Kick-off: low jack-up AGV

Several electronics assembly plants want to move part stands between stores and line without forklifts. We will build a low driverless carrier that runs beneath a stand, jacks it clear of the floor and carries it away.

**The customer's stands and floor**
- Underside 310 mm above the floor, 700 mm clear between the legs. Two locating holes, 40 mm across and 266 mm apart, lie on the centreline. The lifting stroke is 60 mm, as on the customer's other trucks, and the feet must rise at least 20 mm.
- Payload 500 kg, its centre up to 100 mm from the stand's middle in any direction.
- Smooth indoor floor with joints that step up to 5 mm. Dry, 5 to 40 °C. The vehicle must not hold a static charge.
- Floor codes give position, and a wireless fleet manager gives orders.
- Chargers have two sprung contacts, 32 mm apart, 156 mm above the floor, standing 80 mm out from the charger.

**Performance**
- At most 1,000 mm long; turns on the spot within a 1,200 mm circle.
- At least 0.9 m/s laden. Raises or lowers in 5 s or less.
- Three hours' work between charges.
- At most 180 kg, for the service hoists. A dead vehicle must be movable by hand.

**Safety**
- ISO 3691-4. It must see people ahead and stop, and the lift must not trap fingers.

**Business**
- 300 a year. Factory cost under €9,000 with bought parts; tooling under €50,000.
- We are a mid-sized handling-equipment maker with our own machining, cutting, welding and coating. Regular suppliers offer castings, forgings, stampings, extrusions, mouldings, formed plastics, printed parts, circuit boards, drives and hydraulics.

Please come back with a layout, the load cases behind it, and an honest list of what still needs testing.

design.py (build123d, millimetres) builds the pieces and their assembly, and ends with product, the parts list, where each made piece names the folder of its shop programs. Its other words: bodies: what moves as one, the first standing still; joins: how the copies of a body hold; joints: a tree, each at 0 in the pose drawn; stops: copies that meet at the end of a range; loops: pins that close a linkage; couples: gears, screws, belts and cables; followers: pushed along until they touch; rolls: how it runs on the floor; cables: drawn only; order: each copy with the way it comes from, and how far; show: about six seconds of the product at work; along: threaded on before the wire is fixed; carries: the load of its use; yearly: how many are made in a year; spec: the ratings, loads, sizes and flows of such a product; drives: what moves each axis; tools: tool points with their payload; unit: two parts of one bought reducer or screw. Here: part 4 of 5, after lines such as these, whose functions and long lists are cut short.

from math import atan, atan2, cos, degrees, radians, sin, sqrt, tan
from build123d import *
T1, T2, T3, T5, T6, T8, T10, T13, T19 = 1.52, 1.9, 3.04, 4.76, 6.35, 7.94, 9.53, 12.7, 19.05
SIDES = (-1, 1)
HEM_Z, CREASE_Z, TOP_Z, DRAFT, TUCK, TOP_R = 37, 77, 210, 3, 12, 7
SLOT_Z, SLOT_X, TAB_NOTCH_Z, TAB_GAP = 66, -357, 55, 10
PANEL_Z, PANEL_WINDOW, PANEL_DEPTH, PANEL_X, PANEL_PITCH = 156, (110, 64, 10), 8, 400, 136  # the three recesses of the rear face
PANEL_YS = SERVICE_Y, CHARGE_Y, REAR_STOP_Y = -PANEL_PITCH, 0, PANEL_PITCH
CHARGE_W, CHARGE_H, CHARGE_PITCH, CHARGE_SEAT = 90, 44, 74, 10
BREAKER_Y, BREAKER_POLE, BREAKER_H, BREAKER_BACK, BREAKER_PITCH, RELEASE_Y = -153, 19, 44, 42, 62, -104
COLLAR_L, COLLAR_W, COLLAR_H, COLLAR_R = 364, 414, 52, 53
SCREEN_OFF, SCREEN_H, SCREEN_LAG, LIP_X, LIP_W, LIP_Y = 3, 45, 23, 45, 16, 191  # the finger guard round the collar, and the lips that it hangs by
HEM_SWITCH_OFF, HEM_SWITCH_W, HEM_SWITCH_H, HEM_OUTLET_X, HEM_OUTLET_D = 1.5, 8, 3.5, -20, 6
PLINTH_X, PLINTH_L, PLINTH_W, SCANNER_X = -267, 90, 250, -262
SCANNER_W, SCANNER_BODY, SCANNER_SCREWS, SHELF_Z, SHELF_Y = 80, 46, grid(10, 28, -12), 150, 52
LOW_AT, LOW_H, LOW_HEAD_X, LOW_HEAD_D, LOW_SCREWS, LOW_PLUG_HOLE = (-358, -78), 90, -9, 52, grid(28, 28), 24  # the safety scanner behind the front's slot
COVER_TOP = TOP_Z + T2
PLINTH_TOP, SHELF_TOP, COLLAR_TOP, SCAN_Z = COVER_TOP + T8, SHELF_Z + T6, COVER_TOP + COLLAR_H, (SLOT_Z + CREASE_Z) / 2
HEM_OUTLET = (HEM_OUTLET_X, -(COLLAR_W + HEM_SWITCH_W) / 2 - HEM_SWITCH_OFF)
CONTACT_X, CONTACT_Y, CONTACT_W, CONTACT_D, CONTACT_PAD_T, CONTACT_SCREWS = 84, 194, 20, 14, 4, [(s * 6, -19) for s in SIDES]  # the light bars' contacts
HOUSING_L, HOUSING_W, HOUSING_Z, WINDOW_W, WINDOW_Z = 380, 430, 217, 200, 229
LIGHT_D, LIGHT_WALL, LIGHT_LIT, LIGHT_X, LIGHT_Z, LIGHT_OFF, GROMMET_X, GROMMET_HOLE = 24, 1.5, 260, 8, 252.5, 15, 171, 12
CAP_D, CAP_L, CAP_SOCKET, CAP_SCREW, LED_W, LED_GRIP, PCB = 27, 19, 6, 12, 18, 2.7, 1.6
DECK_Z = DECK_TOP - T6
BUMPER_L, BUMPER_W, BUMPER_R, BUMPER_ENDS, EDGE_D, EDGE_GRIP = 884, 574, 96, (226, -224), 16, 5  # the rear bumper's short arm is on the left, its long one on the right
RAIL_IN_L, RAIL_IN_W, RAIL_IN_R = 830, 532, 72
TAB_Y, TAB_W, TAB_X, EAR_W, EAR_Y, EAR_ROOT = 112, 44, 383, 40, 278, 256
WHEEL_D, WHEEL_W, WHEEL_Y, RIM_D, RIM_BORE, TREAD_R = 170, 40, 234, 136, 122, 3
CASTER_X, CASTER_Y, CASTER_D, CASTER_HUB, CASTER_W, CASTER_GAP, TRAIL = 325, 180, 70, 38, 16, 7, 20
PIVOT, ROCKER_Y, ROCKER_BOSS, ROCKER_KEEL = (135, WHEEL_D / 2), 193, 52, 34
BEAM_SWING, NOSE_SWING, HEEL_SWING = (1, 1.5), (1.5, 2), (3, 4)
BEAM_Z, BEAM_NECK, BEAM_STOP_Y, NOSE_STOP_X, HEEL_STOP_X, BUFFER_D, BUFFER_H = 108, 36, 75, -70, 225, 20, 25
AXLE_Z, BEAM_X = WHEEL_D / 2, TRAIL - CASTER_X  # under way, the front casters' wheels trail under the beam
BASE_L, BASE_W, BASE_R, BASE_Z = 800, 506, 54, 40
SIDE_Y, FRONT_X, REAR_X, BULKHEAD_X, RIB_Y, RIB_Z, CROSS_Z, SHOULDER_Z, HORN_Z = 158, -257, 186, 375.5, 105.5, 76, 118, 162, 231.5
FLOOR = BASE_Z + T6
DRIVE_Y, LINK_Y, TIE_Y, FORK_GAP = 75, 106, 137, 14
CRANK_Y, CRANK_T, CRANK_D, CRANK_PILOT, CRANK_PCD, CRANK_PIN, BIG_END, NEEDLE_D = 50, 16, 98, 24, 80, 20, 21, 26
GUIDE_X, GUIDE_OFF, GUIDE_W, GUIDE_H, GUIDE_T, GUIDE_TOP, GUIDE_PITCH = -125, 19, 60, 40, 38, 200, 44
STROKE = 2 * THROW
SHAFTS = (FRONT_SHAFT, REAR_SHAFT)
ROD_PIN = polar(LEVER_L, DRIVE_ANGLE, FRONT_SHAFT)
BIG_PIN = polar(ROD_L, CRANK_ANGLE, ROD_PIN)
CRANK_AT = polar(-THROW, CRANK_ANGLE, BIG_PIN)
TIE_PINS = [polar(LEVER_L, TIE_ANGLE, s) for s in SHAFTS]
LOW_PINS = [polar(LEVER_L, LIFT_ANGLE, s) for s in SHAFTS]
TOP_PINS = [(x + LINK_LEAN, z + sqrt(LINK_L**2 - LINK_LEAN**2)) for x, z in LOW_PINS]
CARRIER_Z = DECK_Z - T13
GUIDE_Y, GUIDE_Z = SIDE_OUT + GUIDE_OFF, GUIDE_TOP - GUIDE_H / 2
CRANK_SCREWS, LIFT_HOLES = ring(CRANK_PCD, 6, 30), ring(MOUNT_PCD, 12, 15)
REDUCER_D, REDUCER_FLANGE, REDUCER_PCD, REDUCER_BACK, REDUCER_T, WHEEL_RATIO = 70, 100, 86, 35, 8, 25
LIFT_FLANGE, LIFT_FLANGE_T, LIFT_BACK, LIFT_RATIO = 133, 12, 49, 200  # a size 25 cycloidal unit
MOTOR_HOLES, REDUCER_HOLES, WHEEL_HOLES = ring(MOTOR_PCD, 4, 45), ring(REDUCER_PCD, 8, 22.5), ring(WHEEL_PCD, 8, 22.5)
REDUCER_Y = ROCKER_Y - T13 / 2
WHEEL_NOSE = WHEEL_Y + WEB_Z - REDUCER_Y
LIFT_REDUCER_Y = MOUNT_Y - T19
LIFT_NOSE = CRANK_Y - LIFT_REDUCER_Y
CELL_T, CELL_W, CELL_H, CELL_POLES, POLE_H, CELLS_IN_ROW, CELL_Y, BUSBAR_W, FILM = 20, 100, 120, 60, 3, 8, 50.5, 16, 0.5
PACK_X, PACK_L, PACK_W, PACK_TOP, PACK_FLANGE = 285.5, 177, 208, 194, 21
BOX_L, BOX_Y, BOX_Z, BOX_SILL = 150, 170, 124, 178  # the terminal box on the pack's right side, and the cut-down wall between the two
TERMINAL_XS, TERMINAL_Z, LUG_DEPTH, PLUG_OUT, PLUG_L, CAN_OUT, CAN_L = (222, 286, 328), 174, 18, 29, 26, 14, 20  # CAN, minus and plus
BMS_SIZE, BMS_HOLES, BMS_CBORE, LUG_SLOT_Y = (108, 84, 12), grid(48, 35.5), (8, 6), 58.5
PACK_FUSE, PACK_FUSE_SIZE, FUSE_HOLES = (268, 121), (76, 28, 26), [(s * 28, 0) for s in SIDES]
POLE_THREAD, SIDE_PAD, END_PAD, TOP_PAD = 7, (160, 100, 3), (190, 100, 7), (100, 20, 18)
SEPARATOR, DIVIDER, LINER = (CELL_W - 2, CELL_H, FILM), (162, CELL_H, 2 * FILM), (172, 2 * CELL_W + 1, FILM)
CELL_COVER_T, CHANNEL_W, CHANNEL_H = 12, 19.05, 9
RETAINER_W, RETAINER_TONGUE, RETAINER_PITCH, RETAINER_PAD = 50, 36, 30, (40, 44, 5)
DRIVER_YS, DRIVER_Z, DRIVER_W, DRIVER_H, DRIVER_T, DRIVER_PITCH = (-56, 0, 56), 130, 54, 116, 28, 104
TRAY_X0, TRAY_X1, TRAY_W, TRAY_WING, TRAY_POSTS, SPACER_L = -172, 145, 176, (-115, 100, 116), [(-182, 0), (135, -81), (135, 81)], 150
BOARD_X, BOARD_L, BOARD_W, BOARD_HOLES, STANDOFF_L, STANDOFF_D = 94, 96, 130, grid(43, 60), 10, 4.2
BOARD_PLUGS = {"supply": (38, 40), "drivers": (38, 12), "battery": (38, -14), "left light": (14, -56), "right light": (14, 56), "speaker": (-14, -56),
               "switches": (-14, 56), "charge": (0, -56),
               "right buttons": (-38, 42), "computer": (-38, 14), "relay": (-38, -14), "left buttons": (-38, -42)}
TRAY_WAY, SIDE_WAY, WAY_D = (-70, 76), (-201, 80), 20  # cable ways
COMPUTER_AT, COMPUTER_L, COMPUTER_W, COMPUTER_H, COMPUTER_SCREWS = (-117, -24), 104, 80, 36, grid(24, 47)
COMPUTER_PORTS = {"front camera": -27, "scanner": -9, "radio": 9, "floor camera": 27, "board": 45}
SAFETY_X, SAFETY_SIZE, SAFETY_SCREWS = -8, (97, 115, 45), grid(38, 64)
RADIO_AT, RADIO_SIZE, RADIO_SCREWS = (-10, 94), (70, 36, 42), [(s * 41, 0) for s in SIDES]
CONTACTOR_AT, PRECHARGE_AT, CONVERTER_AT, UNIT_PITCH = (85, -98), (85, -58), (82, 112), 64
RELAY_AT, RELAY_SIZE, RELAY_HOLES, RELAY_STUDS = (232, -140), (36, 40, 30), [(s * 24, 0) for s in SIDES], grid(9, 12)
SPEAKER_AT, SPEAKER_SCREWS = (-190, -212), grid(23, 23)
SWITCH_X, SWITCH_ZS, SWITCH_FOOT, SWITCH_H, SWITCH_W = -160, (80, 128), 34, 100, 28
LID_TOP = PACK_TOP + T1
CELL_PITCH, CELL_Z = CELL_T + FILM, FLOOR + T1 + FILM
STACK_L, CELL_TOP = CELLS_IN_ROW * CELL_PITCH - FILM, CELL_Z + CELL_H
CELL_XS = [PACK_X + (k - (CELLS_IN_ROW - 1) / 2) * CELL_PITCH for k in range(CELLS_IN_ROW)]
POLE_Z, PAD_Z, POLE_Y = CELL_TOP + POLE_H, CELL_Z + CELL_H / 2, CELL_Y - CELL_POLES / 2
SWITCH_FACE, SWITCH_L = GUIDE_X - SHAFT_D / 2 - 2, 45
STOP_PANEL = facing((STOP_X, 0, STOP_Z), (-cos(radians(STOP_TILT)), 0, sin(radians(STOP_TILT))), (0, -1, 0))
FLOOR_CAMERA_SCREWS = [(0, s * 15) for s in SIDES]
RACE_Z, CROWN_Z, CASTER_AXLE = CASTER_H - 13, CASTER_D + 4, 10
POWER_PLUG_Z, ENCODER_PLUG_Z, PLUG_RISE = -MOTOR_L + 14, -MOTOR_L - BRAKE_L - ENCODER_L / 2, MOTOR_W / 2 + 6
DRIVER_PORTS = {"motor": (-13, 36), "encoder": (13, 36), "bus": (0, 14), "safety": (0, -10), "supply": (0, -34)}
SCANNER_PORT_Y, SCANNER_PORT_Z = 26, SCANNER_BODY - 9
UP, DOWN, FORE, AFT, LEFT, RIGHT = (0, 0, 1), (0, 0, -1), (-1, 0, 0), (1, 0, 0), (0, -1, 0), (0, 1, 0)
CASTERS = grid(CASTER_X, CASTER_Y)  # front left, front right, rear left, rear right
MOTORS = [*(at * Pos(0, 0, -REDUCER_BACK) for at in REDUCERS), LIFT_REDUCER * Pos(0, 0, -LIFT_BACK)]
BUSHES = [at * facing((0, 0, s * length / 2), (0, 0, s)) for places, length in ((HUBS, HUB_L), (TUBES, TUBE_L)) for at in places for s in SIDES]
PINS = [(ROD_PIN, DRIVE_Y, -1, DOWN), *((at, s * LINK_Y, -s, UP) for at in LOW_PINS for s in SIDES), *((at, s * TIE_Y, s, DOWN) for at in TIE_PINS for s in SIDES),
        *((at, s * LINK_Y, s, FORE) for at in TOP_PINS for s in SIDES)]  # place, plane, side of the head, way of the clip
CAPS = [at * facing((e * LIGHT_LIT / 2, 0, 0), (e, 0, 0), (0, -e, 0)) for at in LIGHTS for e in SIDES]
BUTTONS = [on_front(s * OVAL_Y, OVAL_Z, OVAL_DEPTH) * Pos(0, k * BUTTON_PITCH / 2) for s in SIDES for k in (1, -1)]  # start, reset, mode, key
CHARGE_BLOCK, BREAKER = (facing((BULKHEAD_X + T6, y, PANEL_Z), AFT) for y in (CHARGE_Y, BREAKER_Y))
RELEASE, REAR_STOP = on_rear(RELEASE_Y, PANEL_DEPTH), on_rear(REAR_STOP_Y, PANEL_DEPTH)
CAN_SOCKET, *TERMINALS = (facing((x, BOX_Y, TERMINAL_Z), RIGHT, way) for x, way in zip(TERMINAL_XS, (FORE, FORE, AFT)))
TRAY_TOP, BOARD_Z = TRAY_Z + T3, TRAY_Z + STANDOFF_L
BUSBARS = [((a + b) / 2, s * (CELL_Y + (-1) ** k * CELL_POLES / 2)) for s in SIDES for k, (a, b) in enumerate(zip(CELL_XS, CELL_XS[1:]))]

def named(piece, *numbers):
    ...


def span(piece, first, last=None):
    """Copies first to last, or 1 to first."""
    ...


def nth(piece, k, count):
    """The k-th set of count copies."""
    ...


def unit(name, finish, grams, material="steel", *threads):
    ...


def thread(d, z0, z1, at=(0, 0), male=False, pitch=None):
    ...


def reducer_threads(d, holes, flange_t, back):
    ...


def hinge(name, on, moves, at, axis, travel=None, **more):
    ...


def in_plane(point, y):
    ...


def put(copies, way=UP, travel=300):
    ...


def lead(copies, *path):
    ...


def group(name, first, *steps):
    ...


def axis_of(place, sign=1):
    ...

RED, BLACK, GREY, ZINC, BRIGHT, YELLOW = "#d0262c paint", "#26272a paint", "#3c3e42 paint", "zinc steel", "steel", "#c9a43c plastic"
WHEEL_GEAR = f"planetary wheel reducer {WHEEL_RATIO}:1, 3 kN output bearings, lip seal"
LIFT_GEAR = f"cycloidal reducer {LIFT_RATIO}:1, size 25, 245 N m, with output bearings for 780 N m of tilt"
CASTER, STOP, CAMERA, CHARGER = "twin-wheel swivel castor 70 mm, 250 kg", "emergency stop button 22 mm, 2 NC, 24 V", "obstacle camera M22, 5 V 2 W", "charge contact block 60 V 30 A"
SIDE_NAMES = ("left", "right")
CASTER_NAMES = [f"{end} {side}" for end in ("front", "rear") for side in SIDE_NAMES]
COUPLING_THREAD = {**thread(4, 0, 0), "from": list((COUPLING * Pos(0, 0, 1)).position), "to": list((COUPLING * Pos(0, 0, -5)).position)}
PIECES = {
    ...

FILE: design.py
    "Wheel reducer": unit(WHEEL_GEAR, BRIGHT, 1450, "steel", *reducer_threads(6, REDUCER_HOLES, REDUCER_T, REDUCER_BACK)),
    "Wheel reducer sun": unit(WHEEL_GEAR, BRIGHT, 95, "steel", COUPLING_THREAD),
    "Wheel reducer output": unit(WHEEL_GEAR, BRIGHT, 850, "steel", *(thread(5, WHEEL_NOSE, WHEEL_NOSE - 9, at) for at in WHEEL_HOLES)),
    "Lift reducer": unit(LIFT_GEAR, BRIGHT, 2300, "steel", *reducer_threads(5, LIFT_HOLES, LIFT_FLANGE_T, LIFT_BACK)),
    "Lift reducer input": unit(LIFT_GEAR, BRIGHT, 95, "steel", COUPLING_THREAD),
    "Lift reducer output": unit(LIFT_GEAR, BRIGHT, 2000, "steel", *(thread(8, LIFT_NOSE, LIFT_NOSE - 15, at) for at in CRANK_SCREWS)),
    "Light gland": unit("cable gland M12 x 1.5, ribbed cap", "black plastic", 8, "plastic", thread(12, 0, -8, male=True)),
    "Light plug": unit("blanking plug M12 x 1.5", "black plastic", 3, "plastic", thread(12, 0, -8, male=True)),
    "Grommet": unit("rubber grommet 12 x 5", "black rubber", 1, "rubber"),
    "Side grommet": unit("rubber grommet 20 x 15 for 13 mm plate", "black rubber", 3, "rubber"),
    "Push button": unit("push button 19 mm, 24 V, with plug", "stainless steel", 25, "stainless steel", thread(19, 0, -14, male=True)),
    "Key switch": unit("key switch 19 mm, 60 V 1 A, with plug", "black plastic", 35, "zinc", thread(19, 0, -14, male=True)),
    "Stop button": unit(STOP, "black plastic", 40, "plastic", thread(22, 0, -14, male=True)), "Stop button head": unit(STOP, "#d81e22 plastic", 12, "plastic"),
    "Front camera": unit(CAMERA, "black plastic", 55, "aluminium", thread(22, 0, -12, male=True)), "Front camera lens": unit(CAMERA, "stainless steel", 6, "glass"),
    # Studs, antennas and the housing leave the navigation scanner about 145 degrees ahead; the safety scanner has 150 through the slot, 72 over the floor.
    "Scanner": unit("navigation laser scanner, 24 V 3 W", "#101218 plastic", 600, "aluminium", *(thread(5, 0, 9, at) for at in SCANNER_SCREWS)),
    "Safety scanner": unit("safety laser scanner, PL d, two OSSD outputs, 24 V 6 W", "#101218 plastic", 800, "aluminium", *(thread(5, 0, 9, at) for at in LOW_SCREWS)),
    "Hem switch": unit("self-adhesive miniature safety edge 8 x 3.5, 8k2, 24 V, made up as a frame", "black rubber", 50, "rubber"),
    "Antenna": unit("puck antenna 2.4 and 5 GHz", "#101218 plastic", 45, "plastic", thread(19, 0, -17, male=True)),
    "Safety edge": unit("rubber safety edge 16 mm, 8k2, 24 V", "#2c2d30 rubber", 280, "rubber"),
    "Cell": unit("prismatic LiFePO4 cell 3.2 V 20 Ah, M4 poles", "#2a55a8 plastic", 500, "aluminium",
                 *(thread(4, CELL_H + POLE_H, CELL_H + POLE_H - POLE_THREAD, (0, s * CELL_POLES / 2)) for s in SIDES)),
    **{name: unit("self-adhesive foam pad {} x {} x {}".format(*size), "#1c1c1e plastic", 5, "foam")
       for name, size in (("Side pad", SIDE_PAD), ("End pad", END_PAD), ("Top pad", TOP_PAD), ("Retainer pad", RETAINER_PAD))},
    **{name: unit("self-adhesive polycarbonate insulating sheet {:g} x {:g} x {:g}".format(*size), "#d8dcd0 plastic", round(size[0] * size[1] * size[2] * 1.2e-3), "PC")
       for name, size in (("Separator", SEPARATOR), ("Row divider", DIVIDER), ("Floor liner", LINER))},
    "Battery management": unit("battery protection BMS 16S 60 A, common port, with 6 mm2 leads, thermistors, balancing and CAN", "aluminium", 260, "aluminium",
                               *(thread(4, 0, 8, at) for at in BMS_HOLES)),
    "Battery terminal": unit("feed-through terminal 100 A with M6 stud and keyed angled plug", "#e2601c plastic", 60, "brass", thread(19, 0, -12, male=True)),
    "Battery socket": unit("keyed panel socket for CAN, 24 V 2 A, with angled plug", "black plastic", 20, "plastic", thread(19, 0, -12, male=True)),
    "Charge relay": unit("two-pole relay, normally open, 60 V 30 A, 24 V 2 W coil", "black plastic", 110, "plastic"),
    "Charge block": unit(CHARGER, "black plastic", 190, "plastic"), "Charge contact": unit(CHARGER, "brass", 24, "brass"),
    "Servo driver": unit("servo driver 48 V 12 A, 36 A peak, CAN, STO, encoder echo, brake output with its own supply", "#34506e paint", 280, "aluminium"),
    "Contactor": unit("contactor 48 V 100 A with mirror contact, 24 V coil", "black plastic", 220, "plastic"),
    "Precharge module": unit("precharge module, 47 ohm 25 W with relay, 24 V coil", "black plastic", 70, "plastic"),
    "Main fuse": unit("bolt-in fuse 80 A 80 V in a covered holder with M5 studs", "black plastic", 60, "plastic", *(thread(4, 0, 8, at) for at in FUSE_HOLES)),
    "Main breaker": unit("three-pole circuit breaker and isolator, 50 A, 5 A and 16 A, 80 V, shrouded terminals", "black plastic", 220, "plastic"),
    "Release socket": unit("keyed panel socket 19 mm, 24 V 2 A, with cap and blocking diodes", "black plastic", 20, "plastic", thread(19, 0, -12, male=True)),
    "Light contact": unit("spring-pin connector, 2 poles, 24 V 2 A", "black plastic", 8, "plastic"),
    "Contact pad": unit("self-adhesive target pad for spring pins, 2 poles, 24 V 2 A", "black plastic", 3, "plastic"),
    "Converter": unit("DC-DC converter 48 V to 24 V 5 A with remote input", "aluminium", 230, "aluminium"),
    "Floor camera": unit("code camera with ring light, 24 V 3 W", "black plastic", 110, "aluminium", *(thread(4, 0, 8, at) for at in FLOOR_CAMERA_SCREWS)),
    "Speaker": unit("speaker with voice module, 24 V 3 W", "black plastic", 70, "plastic"),
    "Lift switch": unit("inductive proximity switch M12 x 1, 4 mm range, 24 V", "chrome", 25, "brass", thread(12, 0, -SWITCH_L, male=True, pitch=1)),
    "Static strap": unit("antistatic strap of conductive rubber 20 x 3, with M6 eyelet, under 100 kohm", "black rubber", 8, "rubber"),
    "Air filter": unit("self-adhesive filter mat 62 x 12 x 3", "#0c0c0d plastic", 1, "foam"),
    "Navigation computer": unit("fanless navigation computer with IMU, 24 V 12 W", "aluminium", 420, "aluminium"),
    "Safety controller": unit("safety controller, PL e, 16 inputs, three 8k2 edge inputs, speed monitor, six outputs, 24 V 4 W, with screw lugs", "#e8c61e plastic", 350, "plastic"),
    "Wireless switch": unit("wireless client and network switch 24 V 4 W", "grey plastic", 160, "plastic"),
}


def motor(k):
    return [f"Motor {part}-{k}" for part in ("stator", "brake", "encoder")]


def caster(k):
    return [f"Caster plate-{k}", f"Caster fork-{k}", f"Caster hub-{k}", *nth("Caster tyre", k, 2)]


def caster_seat(k):
    return [f"Caster pad-{k}", f"Caster plate-{k}", *nth("Caster screw", k, 4)]


def pinned(*numbers):
    return named("Link pin", *numbers) + named("Pin clip", *numbers)


def levers(k):
    """The levers of a cross tube and their sides, from the middle outward: each is welded on its outer face before the next goes on."""
    own = [(f"{piece}-{4 * k - 3 + j}", SIDES[j // 2]) for piece in ("Lever", "Tie lever") for j in range(4)]
    return [(c, 1) for c in span("Drive lever", 2) if k == 1] + own


BODIES = {
    "frame": ["Base plate-1"],
    **{f"{side} rocker": [f"Rocker-{k}", f"Pivot hub-{k}", *nth("Flanged bush", k, 2), *caster_seat(k + 2), *motor(k), *nth("Motor screw", k, 4), f"Wheel reducer-{k}",
                          *nth("Wheel reducer screw", k, 8)] for k, side in enumerate(SIDE_NAMES, 1)},
    **{f"{side} wheel": [f"Wheel hub-{k}", f"Tyre-{k}", f"Wheel reducer output-{k}", *nth("Wheel screw", k, 8)] for k, side in enumerate(SIDE_NAMES, 1)},
    **{f"{side} rotor": [f"Motor rotor-{k}", f"Wheel reducer sun-{k}", f"Coupling screw-{k}"] for k, side in enumerate(SIDE_NAMES, 1)},
    "beam": ["Caster beam-1", "Pivot hub-3", *nth("Flanged bush", 3, 2), *caster_seat(1), *caster_seat(2)],
    **{f"{name} fork": [f"Caster fork-{k}"] for k, name in enumerate(CASTER_NAMES, 1)},
    **{f"{name} caster": caster(k)[2:] for k, name in enumerate(CASTER_NAMES, 1)},
    "lift rotor": ["Motor rotor-3", "Lift reducer input-1", "Coupling screw-3"],
    "crank": ["Crank-1", "Lift reducer output-1", *span("Crank screw", 6), "Crank pin-1", "End washer-3", "End screw-3"],
    "rod": ["Connecting rod-1", "Needle bearing-1", "Eye bush-1"],
    "front shaft": ["Cross tube-1", *nth("Flanged bush", 4, 2), *(c for c, _ in levers(1)), *pinned(1, 2, 3, 6, 7)],
    "rear shaft": ["Cross tube-2", *nth("Flanged bush", 5, 2), *(c for c, _ in levers(2)), *pinned(4, 5, 8, 9)],
    **{f"{side} tie rod": [f"Tie rod-{k}", *named("Eye bush", k + 5, k + 7)] for k, side in enumerate(SIDE_NAMES, 1)},
    **{f"{name} link": [f"Lift link-{k}", *named("Eye bush", k + 1, k + 9)] for k, name in enumerate(CASTER_NAMES, 1)},
    "deck": ["Carrier-1", "Deck pin-1", "Deck-1", "Housing front-1", "Housing back-1", *span("Carrier lug", 8), *pinned(10, 11, 12, 13),
             *(c for piece in ("Deck screw", "Light cap", "Cap screw", "Guard hook", "Contact screw") for c in span(piece, 4)),
             *(c for piece in ("Guide post", "Post screw", "Cone", "Cone washer", "Cone screw", "Housing side", "Light tube", "LED board", "Light plug", "Light gland",
                               "Grommet", "Light contact", "Contact pad") for c in span(piece, 2))],
    "guard": span("Finger guard", 2),
}
LINKS = [(f"{end} {side}", f"{end} shaft", low, top, s * LINK_Y)
         for end, low, top in zip(("front", "rear"), LOW_PINS, TOP_PINS) for side, s in zip(SIDE_NAMES, SIDES)]
JOINTS = [
    *(hinge(f"{side} rocker", "frame", f"{side} rocker", in_plane(PIVOT, s * ROCKER_Y), RIGHT, (-NOSE_SWING[0], HEEL_SWING[0]), holds_by="load")
      for s, side in zip(SIDES, SIDE_NAMES)),
    *(hinge(f"{side} wheel", f"{side} rocker", f"{side} wheel", (0, s * WHEEL_Y, AXLE_Z), RIGHT) for s, side in zip(SIDES, SIDE_NAMES)),
    *(hinge(f"{side} rotor", f"{side} rocker", f"{side} rotor", (0, s * (REDUCER_Y - REDUCER_BACK), AXLE_Z), RIGHT) for s, side in zip(SIDES, SIDE_NAMES)),
    hinge("beam", "frame", "beam", (BEAM_X, 0, BEAM_Z), AFT, (-BEAM_SWING[0], BEAM_SWING[0]), holds_by="load"),
    *(hinge(f"{name} swivel", on, f"{name} fork", (x, y, RACE_Z), UP)
      for name, on, (x, y) in zip(CASTER_NAMES, ("beam", "beam", "left rocker", "right rocker"), CASTERS)),
    *(hinge(f"{name} caster", f"{name} fork", f"{name} caster", (x - TRAIL, y, CASTER_D / 2), RIGHT) for name, (x, y) in zip(CASTER_NAMES, CASTERS)),
    hinge("lift crank", "frame", "crank", in_plane(CRANK_AT, CRANK_Y), LEFT, (0, 180)),
    hinge("lift rotor", "frame", "lift rotor", in_plane(CRANK_AT, LIFT_REDUCER_Y - LIFT_BACK), LEFT),
    hinge("rod", "crank", "rod", in_plane(BIG_PIN, DRIVE_Y), LEFT),
    *(hinge(f"{end} shaft", "frame", f"{end} shaft", in_plane(at, 0), LEFT) for end, at in zip(("front", "rear"), SHAFTS)),
    *(hinge(f"{side} tie rod", "front shaft", f"{side} tie rod", in_plane(TIE_PINS[0], s * TIE_Y), LEFT) for s, side in zip(SIDES, SIDE_NAMES)),
    *(hinge(f"{name} link", on, f"{name} link", in_plane(low, y), LEFT) for name, on, low, _, y in LINKS),
    {"name": "lift", "type": "slide", "on": "frame", "moves": "deck", "at": [GUIDE_X, -GUIDE_Y, GUIDE_Z], "axis": list(UP), "range": [0, STROKE]},
    {"name": "guard", "type": "slide", "on": "frame", "moves": "guard", "at": [0, 0, COVER_TOP + COLLAR_H / 2], "axis": list(UP), "range": [0, STROKE - SCREEN_LAG]},
]
LOOPS = [{"between": pair, "at": list(at), "axis": list(LEFT)} for pair, at in (
    (["rod", "front shaft"], in_plane(ROD_PIN, DRIVE_Y)),
    *(([f"{side} tie rod", "rear shaft"], in_plane(TIE_PINS[1], s * TIE_Y)) for s, side in zip(SIDES, SIDE_NAMES)),
    *(([f"{name} link", "deck"], in_plane(top, y)) for name, _, _, top, y in LINKS))]
FRAME = [*span("Side plate", 2), "Front plate-1", "Rear plate-1", *span("Nose rib", 2), *span("Beam lug", 2), *span("Tail rib", 2), "Bulkhead-1", *span("End guard", 2)]
WELDS = [  # MIG fillets, on the outer side only round battery, housing and lift reducer; battery case, terminal box, collar and finger guard are TIG welded
    *(("Base plate-1", c) for c in FRAME),
    *((f"{a}-{k}", b) for k in (1, 2) for a, b in (
        ("Side plate", "Front plate-1"), ("Side plate", "Rear plate-1"), ("Nose rib", "Front plate-1"), ("Nose rib", "Beam lug-1"), ("Nose rib", "Beam lug-2"),
        ("Tail rib", "Rear plate-1"), ("Tail rib", "Bulkhead-1"), ("Pivot lug", "Rear plate-1"), ("Rocker", f"Pivot hub-{k}"), ("Rocker", f"Caster pad-{k + 2}"), ("Caster pad", "Caster beam-1"),
        ("Housing side", "Deck-1"), ("Collar", "Top cover-1"), ("Battery end", "Battery case-1"), ("Box end", "Battery case-1"), ("Box end", "Terminal box-1"))),
    ("Terminal box-1", "Battery case-1"),
    ("Caster beam-1", "Pivot hub-3"), ("Housing front-1", "Deck-1"), ("Housing back-1", "Deck-1"), ("Collar-1", "Collar-2"), ("Mount foot-1", "Lift mount-1"),
    ("Finger guard-1", "Finger guard-2"), *((c, f"Cross tube-{k}") for k in (1, 2) for c, _ in levers(k)),
    *((c, "Carrier-1") for c in span("Carrier lug", 8) + span("Guard hook", 4))]
PRESSES = [
    *((c, seat) for k, seat in enumerate(span("Pivot hub", 3) + span("Cross tube", 2), 1) for c in nth("Flanged bush", k, 2)),
    *((c, copies[0]) for copies in BODIES.values() for c in copies if c.startswith(("Eye bush", "Needle bearing"))),
    *((c, f"Side plate-{k}") for k in (1, 2) for c in nth("Guide dowel", k, 2)), ("Guide sleeve-1", "Guide block-1"), ("Deck pin-1", "Carrier-1"),
    *((f"Cover insert-{k}", f"Cover boss-{k}") for k in range(1, 9)),  # melted in with a hot tip
    *((c, seat) for k, seat in ((1, "Battery case-1"), (2, "Terminal box-1")) for c in nth("Clinch nut", k, 3)),  # clinched
    *((c, "Tray-1") for c in span("Standoff", 4) + span("Tray nut", 10)),  # clinched
    ("Crank pin-1", "Crank-1"),
    *((c, "Charge block-1") for c in span("Charge contact", 2))]  # sold fitted in their block
STRAP_COPIES, REAR_PODS = span("Seam strap", 5), ["Charge pod-1", "Service pod-1", "Rear stop pod-1"]
SEPARATED = [k for k in range(1, 2 * CELLS_IN_ROW + 1) if k % CELLS_IN_ROW]  # the cells that carry a separator on their rear face
GLUED = [  # methacrylate on the shell, contact adhesive under the safety edges; pads, sheets, filters and the hem switch are self-adhesive
    *((c, "Shell-1") for c in ("Skirt-1", *STRAP_COPIES, *span("Oval pod", 2), "Camera pod-1", "Stop pod-1", *REAR_PODS, *span("Shell boss", 4), *span("Cover boss", 8))),
    *((c, "Skirt-1") for c in STRAP_COPIES), *((f"Separator-{j}", f"Cell-{k}") for j, k in enumerate(SEPARATED, 1)),
    ("Floor liner-1", "Battery case-1"), ("Row divider-1", "Cell-4"), ("Hem switch-1", "Top cover-1"),
    *((f"{a}-{k}", b) for k in (1, 2) for a, b in (("Safety edge", f"Bumper rail-{k}"), ("Air filter", "End guard-1"), ("Side pad", "Battery case-1"),
                                                   ("End pad", f"Battery end-{k}"), ("Top pad", "Battery lid-1"), ("Retainer pad", "Retainer-1"),
                                                   ("Contact pad", "Deck-1")))]
JOINS = [*([*pair, kind] for kind, pairs in (("weld", WELDS), ("press", PRESSES), ("glue", GLUED)) for pair in pairs),
         *([f"Tyre-{k}", f"Wheel hub-{k}", "overmould"] for k in (1, 2))]


def fit_pin(k, travel=40):
    _, _, head, way = PINS[k - 1]
    return [put(f"Link pin-{k}", (0, head, 0), travel), put(f"Pin clip-{k}", tuple(-v for v in way), 40)]


def fit_bushes(k):
    return [put(f"Flanged bush-{j}", axis_of(BUSHES[j - 1]), 30) for j in (2 * k - 1, 2 * k)]


def fit_motor(k, reducer):
    way = axis_of(MOTORS[k - 1], -1)
    return group(f"gearmotor {k}", reducer, put([*motor(k), f"Motor rotor-{k}"], way, 50), put(nth("Motor screw", k, 4), way, 140), put(f"Coupling screw-{k}", UP, 60))


def fit_caster(k):
    return [put(caster(k), DOWN, 120), put(nth("Caster screw", k, 4), DOWN, 120)]


def drive_unit(k, s):
    out, inward = (0, s, 0), (0, -s, 0)
    return [fit_motor(k, [f"Wheel reducer-{k}", f"Wheel reducer sun-{k}", f"Wheel reducer output-{k}"]),
            group(f"wheel {k}", f"Wheel hub-{k}", {"put": [f"Tyre-{k}"], "in_place": "poured"}),
            group(f"drive unit {k}", f"Rocker-{k}", put(f"Pivot hub-{k}", out, 50), put(f"Caster pad-{k + 2}", DOWN, 80), *fit_bushes(k),
                  put(f"@gearmotor {k}", inward, 90), put(nth("Wheel reducer screw", k, 8), out, 70), put(f"@wheel {k}", out, 60),
                  put(nth("Wheel screw", k, 8), out, 40)),
            put(f"@drive unit {k}", out, 280), put(f"End washer-{k}", out, 80), put(f"End screw-{k}", out, 90), *fit_caster(k + 2),
            put(nth("Guide dowel", k, 2), out, 130), put(("@guide", "Guide fork-1")[k - 1], out, 130), put(nth("Guide screw", k, 4), out, 140)]


def light_bar(k):
    ends = [axis_of(CAPS[2 * k - 2]), axis_of(CAPS[2 * k - 1])]
    caps = [group(f"cap {j}", f"Light cap-{j}", put(f"{fitting}-{k}", way, 20))
            for j, fitting, way in zip((2 * k - 1, 2 * k), ("Light plug", "Light gland"), ends)]
    return [*caps, group(f"light bar {k}", f"@cap {2 * k - 1}", put(f"LED board-{k}", ends[1], 20), put(f"Light tube-{k}", ends[1], 290),
                         put(f"@cap {2 * k}", ends[1], 20))]


def stack_cell(k):
    """The sheet between a cell and the one before it, then the cell."""
    sheet = put(f"Separator-{SEPARATED.index(k - 1) + 1}", AFT, 20) if k - 1 in SEPARATED else put("Row divider-1", RIGHT, 20)
    return [sheet, put(f"Cell-{k}", RIGHT, 110)]


END_POLES = named("Pole screw", 1, 3)  # under them lie the main leads' lugs
REAR_OUT, REAR_IN = axis_of(RELEASE), axis_of(RELEASE, -1)
FRONT_OUT = axis_of(BUTTONS[0])
FRONT_IN = axis_of(BUTTONS[0], -1)
ORDER = [
    {"put": ["Base plate-1"]}, *(put(c) for c in FRAME), put(span("Pivot lug", 2)),
    put(span("Air filter", 2), FORE, 20), put(span("Swing buffer", 6)), put(span("Rest pad", 4), UP, 40),
    put("Side grommet-1", LEFT, 100), put("Side grommet-2", RIGHT, 100),
    put("Rocker pin-1", LEFT, 140), put("Rocker pin-2", RIGHT, 140), put(span("Pin set screw", 2), UP, 150),
    put(span("Servo driver", 3)), lead(span("Driver screw", 6), (-45, 0, 0), (0, 0, 200)),
    put(["Contactor-1", "Precharge module-1", "Converter-1", "Charge relay-1", "Speaker-1", "Switch bracket-1"]),
    group("floor camera", "Camera bracket-1", put("Floor camera-1", DOWN, 60), put(span("Camera screw", 2), UP, 20)), put("@floor camera"),
    put([*span("Unit screw", 8), *span("Bracket screw", 4), *span("Speaker screw", 4), *span("Switch screw", 2)]),
    lead(span("Lift switch", 2), (-30, 0, 0), (0, 90, 0)), lead(span("Switch nut", 2), (-30, 0, 0), (0, 90, 0)), lead(span("Switch nut", 3, 4), (25, 0, 0), (0, 90, 0)),
    fit_motor(3, ["Lift reducer-1", "Lift reducer input-1", "Lift reducer output-1"]),
    group("crank", "Crank-1", put("Crank pin-1", RIGHT, 30)),
    group("rod", "Connecting rod-1", put(BODIES["rod"][1:], RIGHT, 20)),
    group("lift unit", "Lift mount-1", put("Mount foot-1", AFT, 30), put("@gearmotor 3", LEFT, 50), put(span("Lift reducer screw", 12), RIGHT, 50),
          put("@crank", RIGHT, 30), put(span("Crank screw", 6), RIGHT, 50)),
    *(group(f"{end} shaft", f"Cross tube-{k}", *(put(c, (0, s, 0), 120) for c, s in levers(k)), *fit_bushes(k + 3)) for k, end in ((1, "front"), (2, "rear"))),
    *(group(name, copies[0], put(copies[1:], RIGHT, 20)) for name, copies in BODIES.items() if name.endswith(("link", "tie rod"))),
    # Linkage and lift unit are pinned together in a jig and lowered as one; the jig holds shafts and links as drawn until both axles and the carrier's pins are in.
    # In service mount, linkage and wheel drives stay in. With deck, cover, carrier and tray off, the lift motor draws 31 back into the side plate's window,
    # tips its shaft up and lifts out; with rod and crank unscrewed, the reducer draws off the mount into the room that the motor leaves.
    group("linkage", "@front shaft", put("@rod", AFT, 50), *fit_pin(1), put("@rear shaft", AFT, 50), put([f"@{name} link" for name in CASTER_NAMES], UP, 120),
          *(step for k in range(2, 6) for step in fit_pin(k)),
          put([f"@{side} tie rod" for side in SIDE_NAMES], UP, 90), *(step for k in range(6, 10) for step in fit_pin(k)),
          lead("@lift unit", (0, -20, 0), (0, 0, -150)), put("End washer-3", RIGHT, 20), put("End screw-3", RIGHT, 30)),
    put("@linkage"), put(span("Mount screw", 4) + span("Foot screw", 4), DOWN, 60),
    put("Static strap-1", DOWN, 60), put("Strap screw-1", DOWN, 60),
    put(["Front axle-1", "Rear axle-1"], LEFT, 520), put(span("Axle set screw", 2), UP, 120),
    lead("Keeper-1", (0, 0, -6), (0, -130, 0)), put(span("Keeper screw", 2), LEFT, 130),
    group("beam", "Caster beam-1", put("Pivot hub-3", FORE, 50), put(span("Caster pad", 2), DOWN, 60), *fit_bushes(3), *fit_caster(1), *fit_caster(2)),
    put("@beam"), put("Beam pin-1", FORE, 130), lead("Keeper-2", (0, 0, -6), (-15, 0, 0), (0, 0, 200)), lead(span("Keeper screw", 3, 4), (-20, 0, 0), (0, 0, 200)),
    group("guide", "Guide block-1", put("Guide sleeve-1", UP, 40)),
    *(step for k, s in enumerate(SIDES, 1) for step in drive_unit(k, s)),
    *(step for k, way in ((1, FORE), (2, AFT)) for step in (group(f"bumper {k}", f"Bumper rail-{k}", put(f"Safety edge-{k}", way, 680)), put(f"@bumper {k}", way, 680),
                                                            put(nth("Rail screw", k, 12)))),
    group("scanners", "Scanner shelf-1", put("Scanner-1", UP, 20), put(span("Scanner screw", 4), DOWN, 30), put("Safety scanner-1", DOWN, 30),
          put(span("Scanner screw", 5, 8), UP, 30)),
    put("@scanners", UP, 200), put(span("Shelf screw", 3), UP, 120),
    group("battery lid", "Battery lid-1", put(span("Top pad", 2), DOWN, 30)),
    group("cell cover", "Cell cover-1", put("Battery management-1", UP, 20), put(span("BMS screw", 4), DOWN, 30)),
    group("cells", "Cell-1", *(step for k in range(2, 2 * CELLS_IN_ROW + 1) for step in stack_cell(k))),
    group("battery", "Battery case-1", put(span("Battery end", 2), UP, 160), put("Terminal box-1", RIGHT, 30), put(span("Box end", 2), UP, 80),
          put(span("Clinch nut", 6), DOWN, 160), put([*span("Battery terminal", 2), "Battery socket-1"], RIGHT, 50), lead(span("Terminal nut", 3), (0, -30, 0), (0, 0, 50)),
          put("Main fuse-1", UP, 80), put(span("Fuse screw", 2), DOWN, 90), put("Floor liner-1", UP, 160), put(span("Side pad", 2) + span("End pad", 2), UP, 160),
          put("@cells", UP, 160), put([*span("Busbar", 14), "Row link-1"], UP, 40), put([c for c in span("Pole screw", 32) if c not in END_POLES], UP, 40),
          put("@cell cover", UP, 40), put(END_POLES, UP, 40), put("@battery lid", UP, 40), put(span("Lid screw", 6), UP, 30)),
    group("retainer", "Retainer-1", put(span("Retainer pad", 2), DOWN, 20)),
    put("@battery"), lead("@retainer", (-12, 0, 0), (0, 0, 80)), put(span("Retainer screw", 2), UP, 80),
    put(["Charge block-1", *span("Charge contact", 2), "Main breaker-1"], AFT, 90), put(span("Charge screw", 2) + span("Breaker screw", 2), AFT, 90),
    put(span("Spacer", 7)),

    group("tray", "Tray-1", put([*span("Standoff", 4), *span("Tray nut", 10), "Grommet-3"], DOWN, 20),
          put(["Control board-1", "Navigation computer-1", "Safety controller-1", "Wireless switch-1"], UP, 30), put(span("Board screw", 4) + span("Computer screw", 10), UP, 60)),
    put("@tray", UP, 100), put(span("Tray screw", 3), UP, 80),
    group("carrier", "Carrier-1", *(put(c, DOWN, 50) for c in span("Carrier lug", 8) + span("Guard hook", 4)), put(span("Guide post", 2), DOWN, 40),
          put([*span("Post screw", 2), "Deck pin-1"], UP, 40), put(span("Light contact", 2), DOWN, 40), put(span("Contact screw", 4), DOWN, 40)),
    put("@carrier", UP, 220), *(step for k in range(10, 14) for step in fit_pin(k, 200)),
    *(group(f"boss {k}", f"Cover boss-{k}", put(f"Cover insert-{k}", UP, 15)) for k in range(1, 9)),
    group("shell", "Shell-1", lead("Stop pod-1", (20, 0, -20), (0, 0, -160)), lead([*span("Oval pod", 2), "Camera pod-1"], tuple(30 * v for v in FRONT_IN), (0, 0, -160)),
          lead(REAR_PODS, tuple(30 * v for v in REAR_IN), (0, 0, -160)),
          put([*span("Shell boss", 4), *(f"@boss {k}" for k in range(1, 9))], DOWN, 160), put(STRAP_COPIES, DOWN, 40), put("Skirt-1", DOWN, 40),
          put("Release socket-1", REAR_OUT, 40), put(["Stop button-2", "Stop button head-2"], REAR_OUT, 50),
          lead(["Button nut-5", "Panel nut-3"], tuple(30 * v for v in REAR_IN), (0, 0, -160)),
          put([*span("Push button", 3), "Key switch-1"], FRONT_OUT, 60), put(["Front camera-1", "Front camera lens-1"], FRONT_OUT, 60),
          put(["Stop button-1", "Stop button head-1"], axis_of(STOP_PANEL), 70),
          lead([*span("Button nut", 4), "Panel nut-2"], tuple(30 * v for v in FRONT_IN), (0, 0, -160)),
          lead("Panel nut-1", tuple(30 * v for v in axis_of(STOP_PANEL, -1)), (15, 0, 0), (0, 0, -160))),
    put("@shell"), put(span("Shell screw", 4), UP, 90),
    group("top cover", "Top cover-1", put("Collar-1", UP, 60), put("Collar-2", UP, 60), put(["Hem switch-1", "Plinth-1"], UP, 60),
          put(span("Guard stud", 2) + span("Antenna", 2), UP, 70), put(span("Stud screw", 2) + span("Antenna nut", 2), DOWN, 30)),
    put("@top cover", UP, 100), put(span("Cover screw", 8), UP, 80),
    group("finger guard", "Finger guard-1", put("Finger guard-2", RIGHT, 30)), put("@finger guard", UP, 80),
    *light_bar(1), *light_bar(2),
    group("deck", "Deck-1", *(put(c, DOWN, 60) for c in (*span("Housing side", 2), "Housing front-1", "Housing back-1")), put(span("Cone", 2), UP, 20),
          put(span("Cone washer", 2), DOWN, 60), put(span("Cone screw", 2) + span("Contact pad", 2), DOWN, 80),
          *(step for k, s in enumerate(SIDES, 1) for step in (put(f"Grommet-{k}", (0, s, 0), 70), put(f"@light bar {k}", (0, s, 0), 70),
                                                              lead(nth("Cap screw", k, 2), (0, -s * 20, 0), (0, 0, -50))))),
    put("@deck", UP, 100), put(span("Deck screw", 4), UP, 40),
]


def cable(d, finish, *runs):
    """Each run is tied to one body, the frame if none is named, and bends at just over three diameters; between runs the cable hangs free."""
    through = []
    for run in runs:
        body, points = (run[0], run[1:]) if isinstance(run[0], str) else ("frame", run)
        points = [Vector(p) for p in points]
        ways = [(b - a).normalized() for a, b in zip(points, points[1:])]
        stations = [(points[0], ways[0])]
        for corner, before, after in zip(points[1:], ways, ways[1:]):
            reach = 3.1 * d * tan(radians(before.get_angle(after) / 2))
            stations += [(corner - before * reach, before), (corner + after * reach, after)]
        through += [[body, [round(v, 2) for v in p], [round(v, 4) for v in way]] for p, way in (*stations, (points[-1], ways[-1]))]
    return {"d": d, "finish": finish, "through": through}


def to_board(plug, z, aside=0):
    """Over a plug of the control board, and down into it."""
    x, y = BOARD_PLUGS[plug]
    return (BOARD_X + x + aside, y, z), (BOARD_X + x + aside, y, BOARD_Z + PCB + 4)


def to_port(k, port, aside=0):
    """The mouth of a driver's socket."""
    u, v = DRIVER_PORTS[port]
    return REAR_X - DRIVER_T, DRIVER_YS[k - 1] - u + aside, DRIVER_Z + v


def to_computer(port, reach=52):
    """Straight into a socket of the computer, along its plug."""
    x, y = COMPUTER_AT[0] + COMPUTER_PORTS[port], COMPUTER_AT[1] + COMPUTER_W / 2 + 2
    return (x, y + reach, SOCKET_Z), (x, y, SOCKET_Z)


def to_safety(x, row, reach=32):
    """Straight into a terminal of the safety controller, in its lower or upper row."""
    y, z = -SAFETY_SIZE[1] / 2 - 2, SOCKET_Z + 18 * row
    return (SAFETY_X + x, y - reach, z), (SAFETY_X + x, y, z)


def over_tray_edge(y, z=202.5):
    """From the nose, under the top cover and onto the tray."""
    return (-250, y, 186), (-200, y, z), (-150, y, z)


def from_edge(e):
    """From a safety edge, under its rail, and in beside a tab."""
    return [(e * x, EDGE_LEAD_Y, z) for x, z in ((BUMPER_L / 2 - 6, FLOOR - 2), (RAIL_IN_L / 2 - 1, FLOOR - 2), (BASE_L / 2 + 3, FLOOR + 2.5))]


def on_breaker(pole, end, depth=6, aside=0):
    """A terminal: pole -1 is the 50 A one, 0 the 5 A and 1 the 16 A; end -1 is the pack's side."""
    return behind(BREAKER * Pos(0, 12 * end), BREAKER_BACK + depth, BREAKER_POLE * pole + aside)


def over_relay(stud, z):
    """Over a stud of the charge relay, and down onto it: 0 and 2 are plus, 1 and 3 minus, 2 and 3 the pads' side, and 4 is the coil's plug."""
    x, y = (*RELAY_STUDS, (0, 0))[stud]
    return (RELAY_AT[0] + x, RELAY_AT[1] + y, z), (RELAY_AT[0] + x, RELAY_AT[1] + y, FLOOR + RELAY_SIZE[2] + 6)


def from_end_pole(s):
    """Along the lug, which lies flat in its slot of the cell cover, and up under the lid."""
    z = POLE_Z + 2.6
    return (CELL_XS[0], s * POLE_Y, z), (CELL_XS[0], s * CELL_Y, z), (CELL_XS[0], s * (CELL_Y + UNDER_LID - z), UNDER_LID)


def cell_tap(k, x, y, lane):
    """From the lug under a pole screw, along its channel, up the back of the cell cover and to the k-th pin of the BMS's plug."""
    z, back, roof, pin = POLE_Z + T1 + 0.5, PACK_X + STACK_L / 2 + 2.5, CELL_TOP + CELL_COVER_T + 1, 2.5 * (k - CELLS_IN_ROW)
    return cable(1, SIGNAL, [(x, y + lane, z), (back, y + lane, z), (back, y + lane, roof), (BMS_AFT + 20, y + lane, roof), (BMS_AFT + 9, pin, roof + 4),
                             (BMS_AFT, pin, roof + 4)])


def behind(place, depth, aside=0):
    return tuple((place * Pos(aside, 0, -depth)).position)


def on_motor(k, z, x=0, rise=PLUG_RISE + 5):
    return tuple((MOTORS[k - 1] * Pos(x, rise, z)).position)


def up_from_motor(k, z):
    return f"{SIDE_NAMES[k - 1]} rocker", on_motor(k, z), on_motor(k, z, rise=PLUG_RISE + 12)


PLUS, MINUS, MOTOR_LEAD, SIGNAL = "#c42a20 plastic", "black rubber", "#e2601c plastic", "grey plastic"
PRECHARGE_Z, CONTACTOR_Z, CONVERTER_Z, CONVERTER_Y = FLOOR + 18, FLOOR + 26, FLOOR + 14, CONVERTER_AT[1] + 25
LIGHT_Y, LID_RUN, UNDER_LID, EDGE_LEAD_Y = HOUSING_W / 2 + LIGHT_OFF, LID_TOP + 7, PACK_TOP - 7, (TAB_W + TAB_GAP / 2) / 2 - TAB_Y
(CAN_X, MINUS_X, PLUS_X), LUG_Y, PLUG_Y, FUSE_Z = TERMINAL_XS, BOX_Y - LUG_DEPTH, BOX_Y + PLUG_OUT, BOX_Z + 12
FUSE_IN, FUSE_OUT = ((PACK_FUSE[0] + s * PACK_FUSE_SIZE[0] / 2, PACK_FUSE[1], FUSE_Z) for s in SIDES)
BMS_FORE, BMS_AFT, BMS_SIDE, BMS_LEAD_X = PACK_X - BMS_SIZE[0] / 2, PACK_X + BMS_SIZE[0] / 2, BMS_SIZE[1] / 2, CELL_XS[0] + 32
OVER_SHOULDER, UNDER_WING_Y, CONVERTER_IN, CONVERTER_OUT = SHOULDER_Z + 10, -RIB_Y - T6 - 9, CONVERTER_AT[0] - 28, CONVERTER_AT[0] + 30
STUD_FORE, STUD_AFT, MAIN_Y, COIL_Y, SWITCH_TAIL = CONTACTOR_AT[0] - 28, CONTACTOR_AT[0] + 28, CONTACTOR_AT[1] - 10, CONTACTOR_AT[1] + 10, SWITCH_FACE - SWITCH_L
BUS_X, BUS_Z, SOCKET_Z, RADIO_FACE, RISER_Y = REAR_X - DRIVER_T + 1, DRIVER_Z - 40, TRAY_TOP + 16, RADIO_AT[0] - RADIO_SIZE[0] / 2 - 2, TRAY_WING[2] + 5
SCANNER_PORT = (SCANNER_X + SCANNER_W / 2 + 4, SCANNER_PORT_Y, SHELF_TOP + SCANNER_PORT_Z)
TAP_LANES = (4.5, -4.5, -6, 6, -7.5)
TAP_POLES = sorted([*((x - CELL_PITCH / 2, y) for x, y in BUSBARS), *((CELL_XS[0], s * POLE_Y) for s in SIDES), (CELL_XS[-1], POLE_Y)], key=lambda p: p[::-1])
# Each cable has a plug or ring lug at its ends and a tie every 100 mm, which are not drawn
# 51.2 V: sixteen cells, on 6 mm2 leads; minus through the BMS (60 A), plus through the pack's 80 A fuse to the main breaker in the rear face, which is the isolator.
# Its 50 A pole feeds the contactor and so the three drivers (12 A each, 36 A peak); the precharge module bridges the contactor first, with 1.1 A.
# Its 5 A pole feeds the converter. Nothing else leaves the pack but CAN, so with the breaker off all is dead.
# BMS: seventeen taps, from both ends of the string and from every busbar; two thermistors on the cells; CAN through a socket in the terminal box to the board.
# Charge, 58 V 10 A, on 2.5 mm2 leads: both pads to the charge relay, and from it plus through the breaker's 16 A pole and minus to the drivers' minus.
# The board closes the relay only while the vehicle stands on its charger's floor code; at all other times both pads are cut off.
# 24 V 5 A: converter, turned on by the key, to the control board (4 A fuse), which makes 3.3 V for itself and feeds all the rest.
# Motors and their 24 V brakes: left on driver 1, lift on driver 2, right on driver 3, each by one orange cable; encoders by a grey one to the same driver.
# Drivers: CAN and 24 V for logic in a grey chain from the board; two torque-off lines, the brakes' 24 V and the encoders' echo in a yellow chain from the safety controller.
# Safety controller, inputs: front and rear stop buttons (two channels each), the safety scanner's two OSSD lines, each 8k2 edge and the hem switch on an input
# of its own, the contactor's mirror contact, wheel and lift speeds. Outputs: torque off, the brakes' supply, contactor, precharge and the safety scanner's field.
# A trip ramps the drives down; as soon as they stand or miss the ramp, torque, brake supply and contactor drop.
# Laden, the brakes alone give 1.17 m/s2 after 0.12 s, and stop it from 1.07 m/s in 0.62 m; the field reaches 1 m ahead of the bumper, at ankle height.
# Astern, and at the corners in a turn on the spot (4.5 degrees a second), the controller allows 0.04 m/s: 2.5 mm to switch an edge and 5.5 to stop, of its 11 mm of rubber.
# Only on floor codes that have 0.5 m marked free round the turning circle may the corners move at 0.3 m/s, with speaker and light bars on.
# Laden, it takes floor joints forward at 0.3 m/s or more; halted against one, it first backs off 0.2 m.
# The deck sinks its last 20 mm at 10 mm/s. A finger under the hem presses the hem switch, and the deck stops within 1.5 mm; reset raises it.
# Release socket: 24 V from a hand pack lifts both wheel brakes, so that a dead vehicle can be pushed.
# Start, reset, mode and both lift switches: inputs of the board. Speaker, charge relay and light bars: its switched outputs; the bars through spring pins, so the deck lifts off unwired.
# Both cameras, the navigation scanner and the wireless switch: data and supply from the computer's sockets. Antennas: coaxial leads to the wireless switch.
CABLES = [
    cable(5, PLUS, [*from_end_pole(1), (CELL_XS[0], PACK_FUSE[1], UNDER_LID), (CELL_XS[0], PACK_FUSE[1], FUSE_Z), FUSE_IN]),
    cable(5, PLUS, [FUSE_OUT, (PLUS_X - 4, PACK_FUSE[1], FUSE_Z), (PLUS_X, LUG_Y, FUSE_Z), (PLUS_X, LUG_Y, TERMINAL_Z - 6)]),
    cable(5, MINUS, [*from_end_pole(-1), (CELL_XS[0], -88, UNDER_LID), (BMS_LEAD_X, -88, UNDER_LID), (BMS_LEAD_X, -BMS_SIDE, UNDER_LID)]),
    cable(5, MINUS, [(BMS_LEAD_X, BMS_SIDE, UNDER_LID), (BMS_LEAD_X, PACK_FUSE[1], UNDER_LID), (BMS_LEAD_X, LUG_Y, TERMINAL_Z), (MINUS_X - 6, LUG_Y, TERMINAL_Z)]),
    *(cell_tap(k, x, y, TAP_LANES[sum(q == y and p > x for p, q in TAP_POLES)]) for k, (x, y) in enumerate(TAP_POLES)),
    *(cable(1, SIGNAL, [(PACK_X - 8, s * CELL_Y, CELL_TOP + 0.5), (CELL_XS[0] - 8, s * CELL_Y, CELL_TOP + 0.5), (CELL_XS[0] - 8, s * CELL_Y, UNDER_LID - 2),
                        (CELL_XS[0] - 8, s * 10, UNDER_LID - 2), (BMS_FORE, s * 10, UNDER_LID - 2)]) for s in SIDES),
    cable(3, SIGNAL, [(BMS_FORE, 30, UNDER_LID), (CAN_X, 30, UNDER_LID), (CAN_X, 125, UNDER_LID), (CAN_X, 145, TERMINAL_Z), behind(CAN_SOCKET, 12)]),
    cable(5, PLUS, [(PLUS_X + PLUG_L, PLUG_Y, TERMINAL_Z), (397, PLUG_Y - 8, TERMINAL_Z), (397, 160, 110), (397, UNDER_WING_Y, 110), (272, UNDER_WING_Y, 110),
                    (272, *on_breaker(-1, -1)[1:]), on_breaker(-1, -1)]),
    *(cable(4, PLUS, [on_breaker(pole, -1, 3, 6), on_breaker(pole + 1, -1, 3, -6)]) for pole in (-1, 0)),
    cable(5, PLUS, [on_breaker(-1, 1), (260, *on_breaker(-1, 1)[1:]), (215, -153, OVER_SHOULDER), (160, -153, OVER_SHOULDER), (160, -151, 56), (41, -146, 56),
                    (41, MAIN_Y, CONTACTOR_Z), (STUD_FORE, MAIN_Y, CONTACTOR_Z)]),
    *(cable(3.5, finish, [(391.5, y, PANEL_Z - CHARGE_H / 2), (391.5, y, z), (391.5, UNDER_WING_Y, z), (272, UNDER_WING_Y, z), *over_relay(stud, z)])
      for finish, y, z, stud in ((PLUS, -16, 102, 2), (MINUS, 16, 95, 3))),
    cable(3.5, PLUS, [*reversed(over_relay(0, 135)), (280, *on_breaker(1, 1)[1:]), on_breaker(1, 1)]),
    cable(3.5, MINUS, [*reversed(over_relay(1, OVER_SHOULDER)), (179, -141, OVER_SHOULDER), (179, -153, 57), (172, -54, 57), (141, -54, 57), (141, -54, 96),
                       to_port(1, "supply", 2)]),
    cable(3, SIGNAL, [*reversed(over_relay(4, 200)), (176, -135, 203), (150, -135, 214), (BOARD_X, -135, 214), (BOARD_X, -100, 226), *to_board("charge", 226)]),
    cable(5, PLUS, [(STUD_AFT, MAIN_Y, CONTACTOR_Z), (BUS_X, MAIN_Y, 66), (BUS_X, -71, 66), (BUS_X, -71, BUS_Z)]),
    *(cable(2, PLUS, [(x, PRECHARGE_AT[1], PRECHARGE_Z), (x + s * 9, PRECHARGE_AT[1], PRECHARGE_Z), (x + s * 9, MAIN_Y + 4, CONTACTOR_Z - 4), (x, MAIN_Y + 4, CONTACTOR_Z - 4)])
      for s, x in zip(SIDES, (STUD_FORE, STUD_AFT))),
    cable(5, MINUS, [(MINUS_X - PLUG_L, PLUG_Y, TERMINAL_Z), (170, PLUG_Y, TERMINAL_Z), (170, 150, TERMINAL_Z), (170, 150, 55), (BUS_X, 71, 55), (BUS_X, 71, BUS_Z)]),
    *(cable(5, PLUS, [(BUS_X, s * 46, BUS_Z), (BUS_X, s * 46, 70), (BUS_X, s * 10, 70), (BUS_X, s * 10, BUS_Z)]) for s in SIDES),
    *(cable(5, MINUS, [to_port(2, "supply", s * 8), (139, s * 8, 96), (139, s * 41, 96), to_port(2 + s, "supply", -s * 15)]) for s in SIDES),
    cable(3, PLUS, [on_breaker(0, 1), (260, *on_breaker(0, 1)[1:]), (215, -147, OVER_SHOULDER), (170, -147, OVER_SHOULDER), (170, -146, 50), (148, -120, 50), (148, 40, 50),
                    (110, 62, 50), (110, 66, 90), (CONVERTER_IN, CONVERTER_Y + 6, 90), (CONVERTER_IN, CONVERTER_Y + 6, CONVERTER_Z + 5)]),
    cable(3, MINUS, [to_port(3, "supply", 2), (110, 58, 96), (CONVERTER_IN, CONVERTER_Y - 6, 96), (CONVERTER_IN, CONVERTER_Y - 6, CONVERTER_Z + 5)]),
    cable(4, MINUS, [(CONVERTER_OUT, CONVERTER_Y, CONVERTER_Z - 2), (128, CONVERTER_Y, CONVERTER_Z - 2), (150, 84, CONVERTER_Z - 2), (150, 84, 228), *to_board("supply", 228)]),

    cable(7, MOTOR_LEAD, up_from_motor(1, POWER_PLUG_Z), [(62, -64, 180), (92, -43, 180), (130, -43, 166), to_port(1, "motor")]),
    cable(5, SIGNAL, up_from_motor(1, ENCODER_PLUG_Z), [(58, -58, 164), (82, -69, 166), to_port(1, "encoder")]),
    cable(7, MOTOR_LEAD, up_from_motor(2, POWER_PLUG_Z), [(62, 76, 172), (92, 68, 168), to_port(3, "motor")]),
    cable(5, SIGNAL, up_from_motor(2, ENCODER_PLUG_Z), [(58, 43, 166), to_port(3, "encoder")]),
    cable(7, MOTOR_LEAD, [on_motor(3, POWER_PLUG_Z, -13, PLUG_RISE), (-30, -82, 152), (-30, 13, 166), to_port(2, "motor")]),
    cable(5, SIGNAL, [on_motor(3, ENCODER_PLUG_Z, -11, PLUG_RISE), (-62, -139, 152), (-62, -100, 166), (-62, -13, 182), (60, -13, 182), (120, -13, 166),
                      to_port(2, "encoder")]),
    cable(4, SIGNAL, [(BUS_X, 0, DRIVER_Z + 20), (BUS_X, 0, 228), *to_board("drivers", 228)]),
    *(cable(4, finish, [to_port(2, port, s * 16), (144, s * 16, to_port(2, port)[2]), (144, s * 42, to_port(2, port)[2]), to_port(2 + s, port, -s * 14)])
      for s in SIDES for port, finish in (("bus", SIGNAL), ("safety", YELLOW))),
    cable(4, SIGNAL, [(CAN_X - CAN_L, BOX_Y + CAN_OUT, TERMINAL_Z), (186, BOX_Y + CAN_OUT, TERMINAL_Z), (182, 140, 198), (182, 88, 198), (170, 74, 222),
                      (168, -14, 228), *to_board("battery", 228)]),
    cable(3, SIGNAL, [behind(RELEASE, 12), (385, RELEASE_Y, PANEL_Z), (385, RELEASE_Y, 202), (335, RELEASE_Y, 198.5), (290, -58, 198.5), (215, -62, 201), (BUS_X, -58, 203),
                      (BUS_X, -50, DRIVER_Z + 42)]),
    cable(3, SIGNAL, [(BUS_X, -36, DRIVER_Z + 42), (BUS_X, -36, 191), (BUS_X + 8, 0, 191), (BUS_X, 62, 191), (BUS_X, 62, DRIVER_Z + 42)]),

    cable(4, YELLOW, [behind(STOP_PANEL, 26), behind(STOP_PANEL, 46), (-320, -72, 166), *over_tray_edge(-80), (-90, -80, 202.5), *to_safety(-40, 0, 26)]),
    cable(4, YELLOW, [behind(REAR_STOP, 26), behind(REAR_STOP, 46), (360, REAR_STOP_Y - 8, LID_RUN), (330, 66, LID_RUN), (162, 66, LID_RUN), (162, 66, 243), (150, -72, 243),
                      (125, -104, SOCKET_Z + 18), *to_safety(8, 1, 44)]),
    cable(3, YELLOW, [*from_edge(-1), (-352, EDGE_LEAD_Y, FLOOR + 2.5), (-352, -32, FLOOR + 2.5), (-352, -32, 198), (-300, -93, 196), *over_tray_edge(-89)[1:],
                      (-90, -89, 202.5), *to_safety(-28, 0, 36)]),
    cable(4, YELLOW, [(*LOW_AT, SHELF_Z + 2 * T6), (*LOW_AT, 190), (-300, -52, 182), (-200, -48, 188), (-150, -50, 188), (-100, -RISER_Y, 188), (-100, -RISER_Y, SOCKET_Z + 18),
                      *to_safety(-40, 1, 40)]),
    cable(3, YELLOW, [*from_edge(1), (386, EDGE_LEAD_Y, FLOOR + 2.5), (386, EDGE_LEAD_Y, 201), (374, -66, 206.5), (172, -66, 206.5), (150, -72, 234), (110, -80, 234),
                      *to_safety(40, 1, 26)]),
    cable(3, YELLOW, [(*HEM_OUTLET, TOP_Z - T2), (*HEM_OUTLET, 195), (HEM_OUTLET_X, -151, 195), (HEM_OUTLET_X, -151, SOCKET_Z), *to_safety(-16, 0)]),
    cable(3, YELLOW, [(STUD_FORE, COIL_Y, CONTACTOR_Z), (45, COIL_Y, CONTACTOR_Z), (45, -RISER_Y, 160), (8, -RISER_Y, 185), (8, -RISER_Y, SOCKET_Z), to_safety(16, 0)[1]]),
    cable(3, YELLOW, [(PRECHARGE_AT[0] - 18, PRECHARGE_AT[1], FLOOR + 26), (PRECHARGE_AT[0] - 18, PRECHARGE_AT[1], 98), (58, -128, 115), (-4, -RISER_Y, 165),
                      (-4, -RISER_Y, SOCKET_Z), to_safety(4, 0)[1]]),
    cable(4, YELLOW, [to_port(1, "safety", -16), (143, -72, 120), (143, -72, 140), (151, -80, 160), (151, -80, SOCKET_Z), *to_safety(40, 0, 26)]),
    cable(4, SIGNAL, [*reversed(to_safety(24, 1, 36)), (SAFETY_X + 24, -95.5, 262), (56, -60, 262), *to_board("relay", 250)]),
    *(cable(3, SIGNAL, [behind(BUTTONS[k], 26, s * -4), behind(BUTTONS[k], 38, s * -4), behind(BUTTONS[k + 1], 38, s * -4), behind(BUTTONS[k + 1], 26, s * -4)])
      for k, s in ((0, -1), (2, 1))),
    cable(4, SIGNAL, [behind(BUTTONS[0], 26, -4), behind(BUTTONS[0], 54, -4), (-300, -85, 170), *over_tray_edge(-84.5, 206.5), (-110, -84, 245), (20, -78, 250),
                      *to_board("left buttons", 244)]),
    cable(4, SIGNAL, [behind(BUTTONS[2], 26, 4), behind(BUTTONS[2], 54, 4), (-300, 50, 176), *over_tray_edge(50)[:2], (-168, 50, 202.5), (-150, 55, 236), (-60, 66, 250),
                      (44, 66, 250), *to_board("right buttons", 244)]),
    cable(3, SIGNAL, [(SWITCH_TAIL, GUIDE_Y, SWITCH_ZS[0]), (-198, GUIDE_Y, SWITCH_ZS[0]), (-198, 150, 82), (-44, 150, 82), (-44, 150, 150), (-44, RISER_Y, 150),
                      (-44, RISER_Y, 226), (77, RISER_Y - 8, 238), *to_board("switches", 238, -3)]),
    cable(3, SIGNAL, [(SWITCH_TAIL, GUIDE_Y, SWITCH_ZS[1]), (-204, GUIDE_Y, SWITCH_ZS[1]), (-204, GUIDE_Y, 77), (-204, 143, 77), (-60, 143, 77), (-50, 143, 144),
                      (-50, RISER_Y, 144), (-50, RISER_Y, 230), (83, RISER_Y - 4, 242), *to_board("switches", 238, 3)]),
    cable(3, SIGNAL, [(*SPEAKER_AT, FLOOR + 28), (*SPEAKER_AT, 86), (SIDE_WAY[0], -185, 82), (SIDE_WAY[0], -148, 78), (-62, -148, 72), (-44, -148, 135), (-44, -RISER_Y, 135),
                      (-44, -RISER_Y, 226), (80, 8 - RISER_Y, 240), *to_board("speaker", 240)]),
    *(cable(3, MINUS, ["deck", *((s * x, s * y, z) for x, y, z in ((LIGHT_LIT / 2 - LIGHT_X - 8, LIGHT_Y, LIGHT_Z), (GROMMET_X, LIGHT_Y, LIGHT_Z), (GROMMET_X, 205, LIGHT_Z),
                                                                   (GROMMET_X, 196, DECK_Z - 1.5), (150, 206.5, DECK_Z - 1.5), (CONTACT_X + CONTACT_W / 2, 206.5, DECK_Z - 1.5)))])
      for s in SIDES),
    *(cable(3, MINUS, ["deck", *((x, s * y, CARRIER_Z - 1.6) for x, y in ((s * CONTACT_X, CONTACT_Y - 25), (s * CONTACT_X, 143), *turns)), (-50, s * 140, 246)],
            [(BOARD_X + 14, s * 95, 248), *to_board(f"{side} light", 248)])
      for s, side, turns in ((-1, "left", [(-62, 143)]), (1, "right", [(-72, 152), (-72, 122)]))),

    cable(3, SIGNAL, [*reversed(to_computer("board", 46)), (-72, 64, 258), (20, 14, 258), *to_board("computer", 258)]),
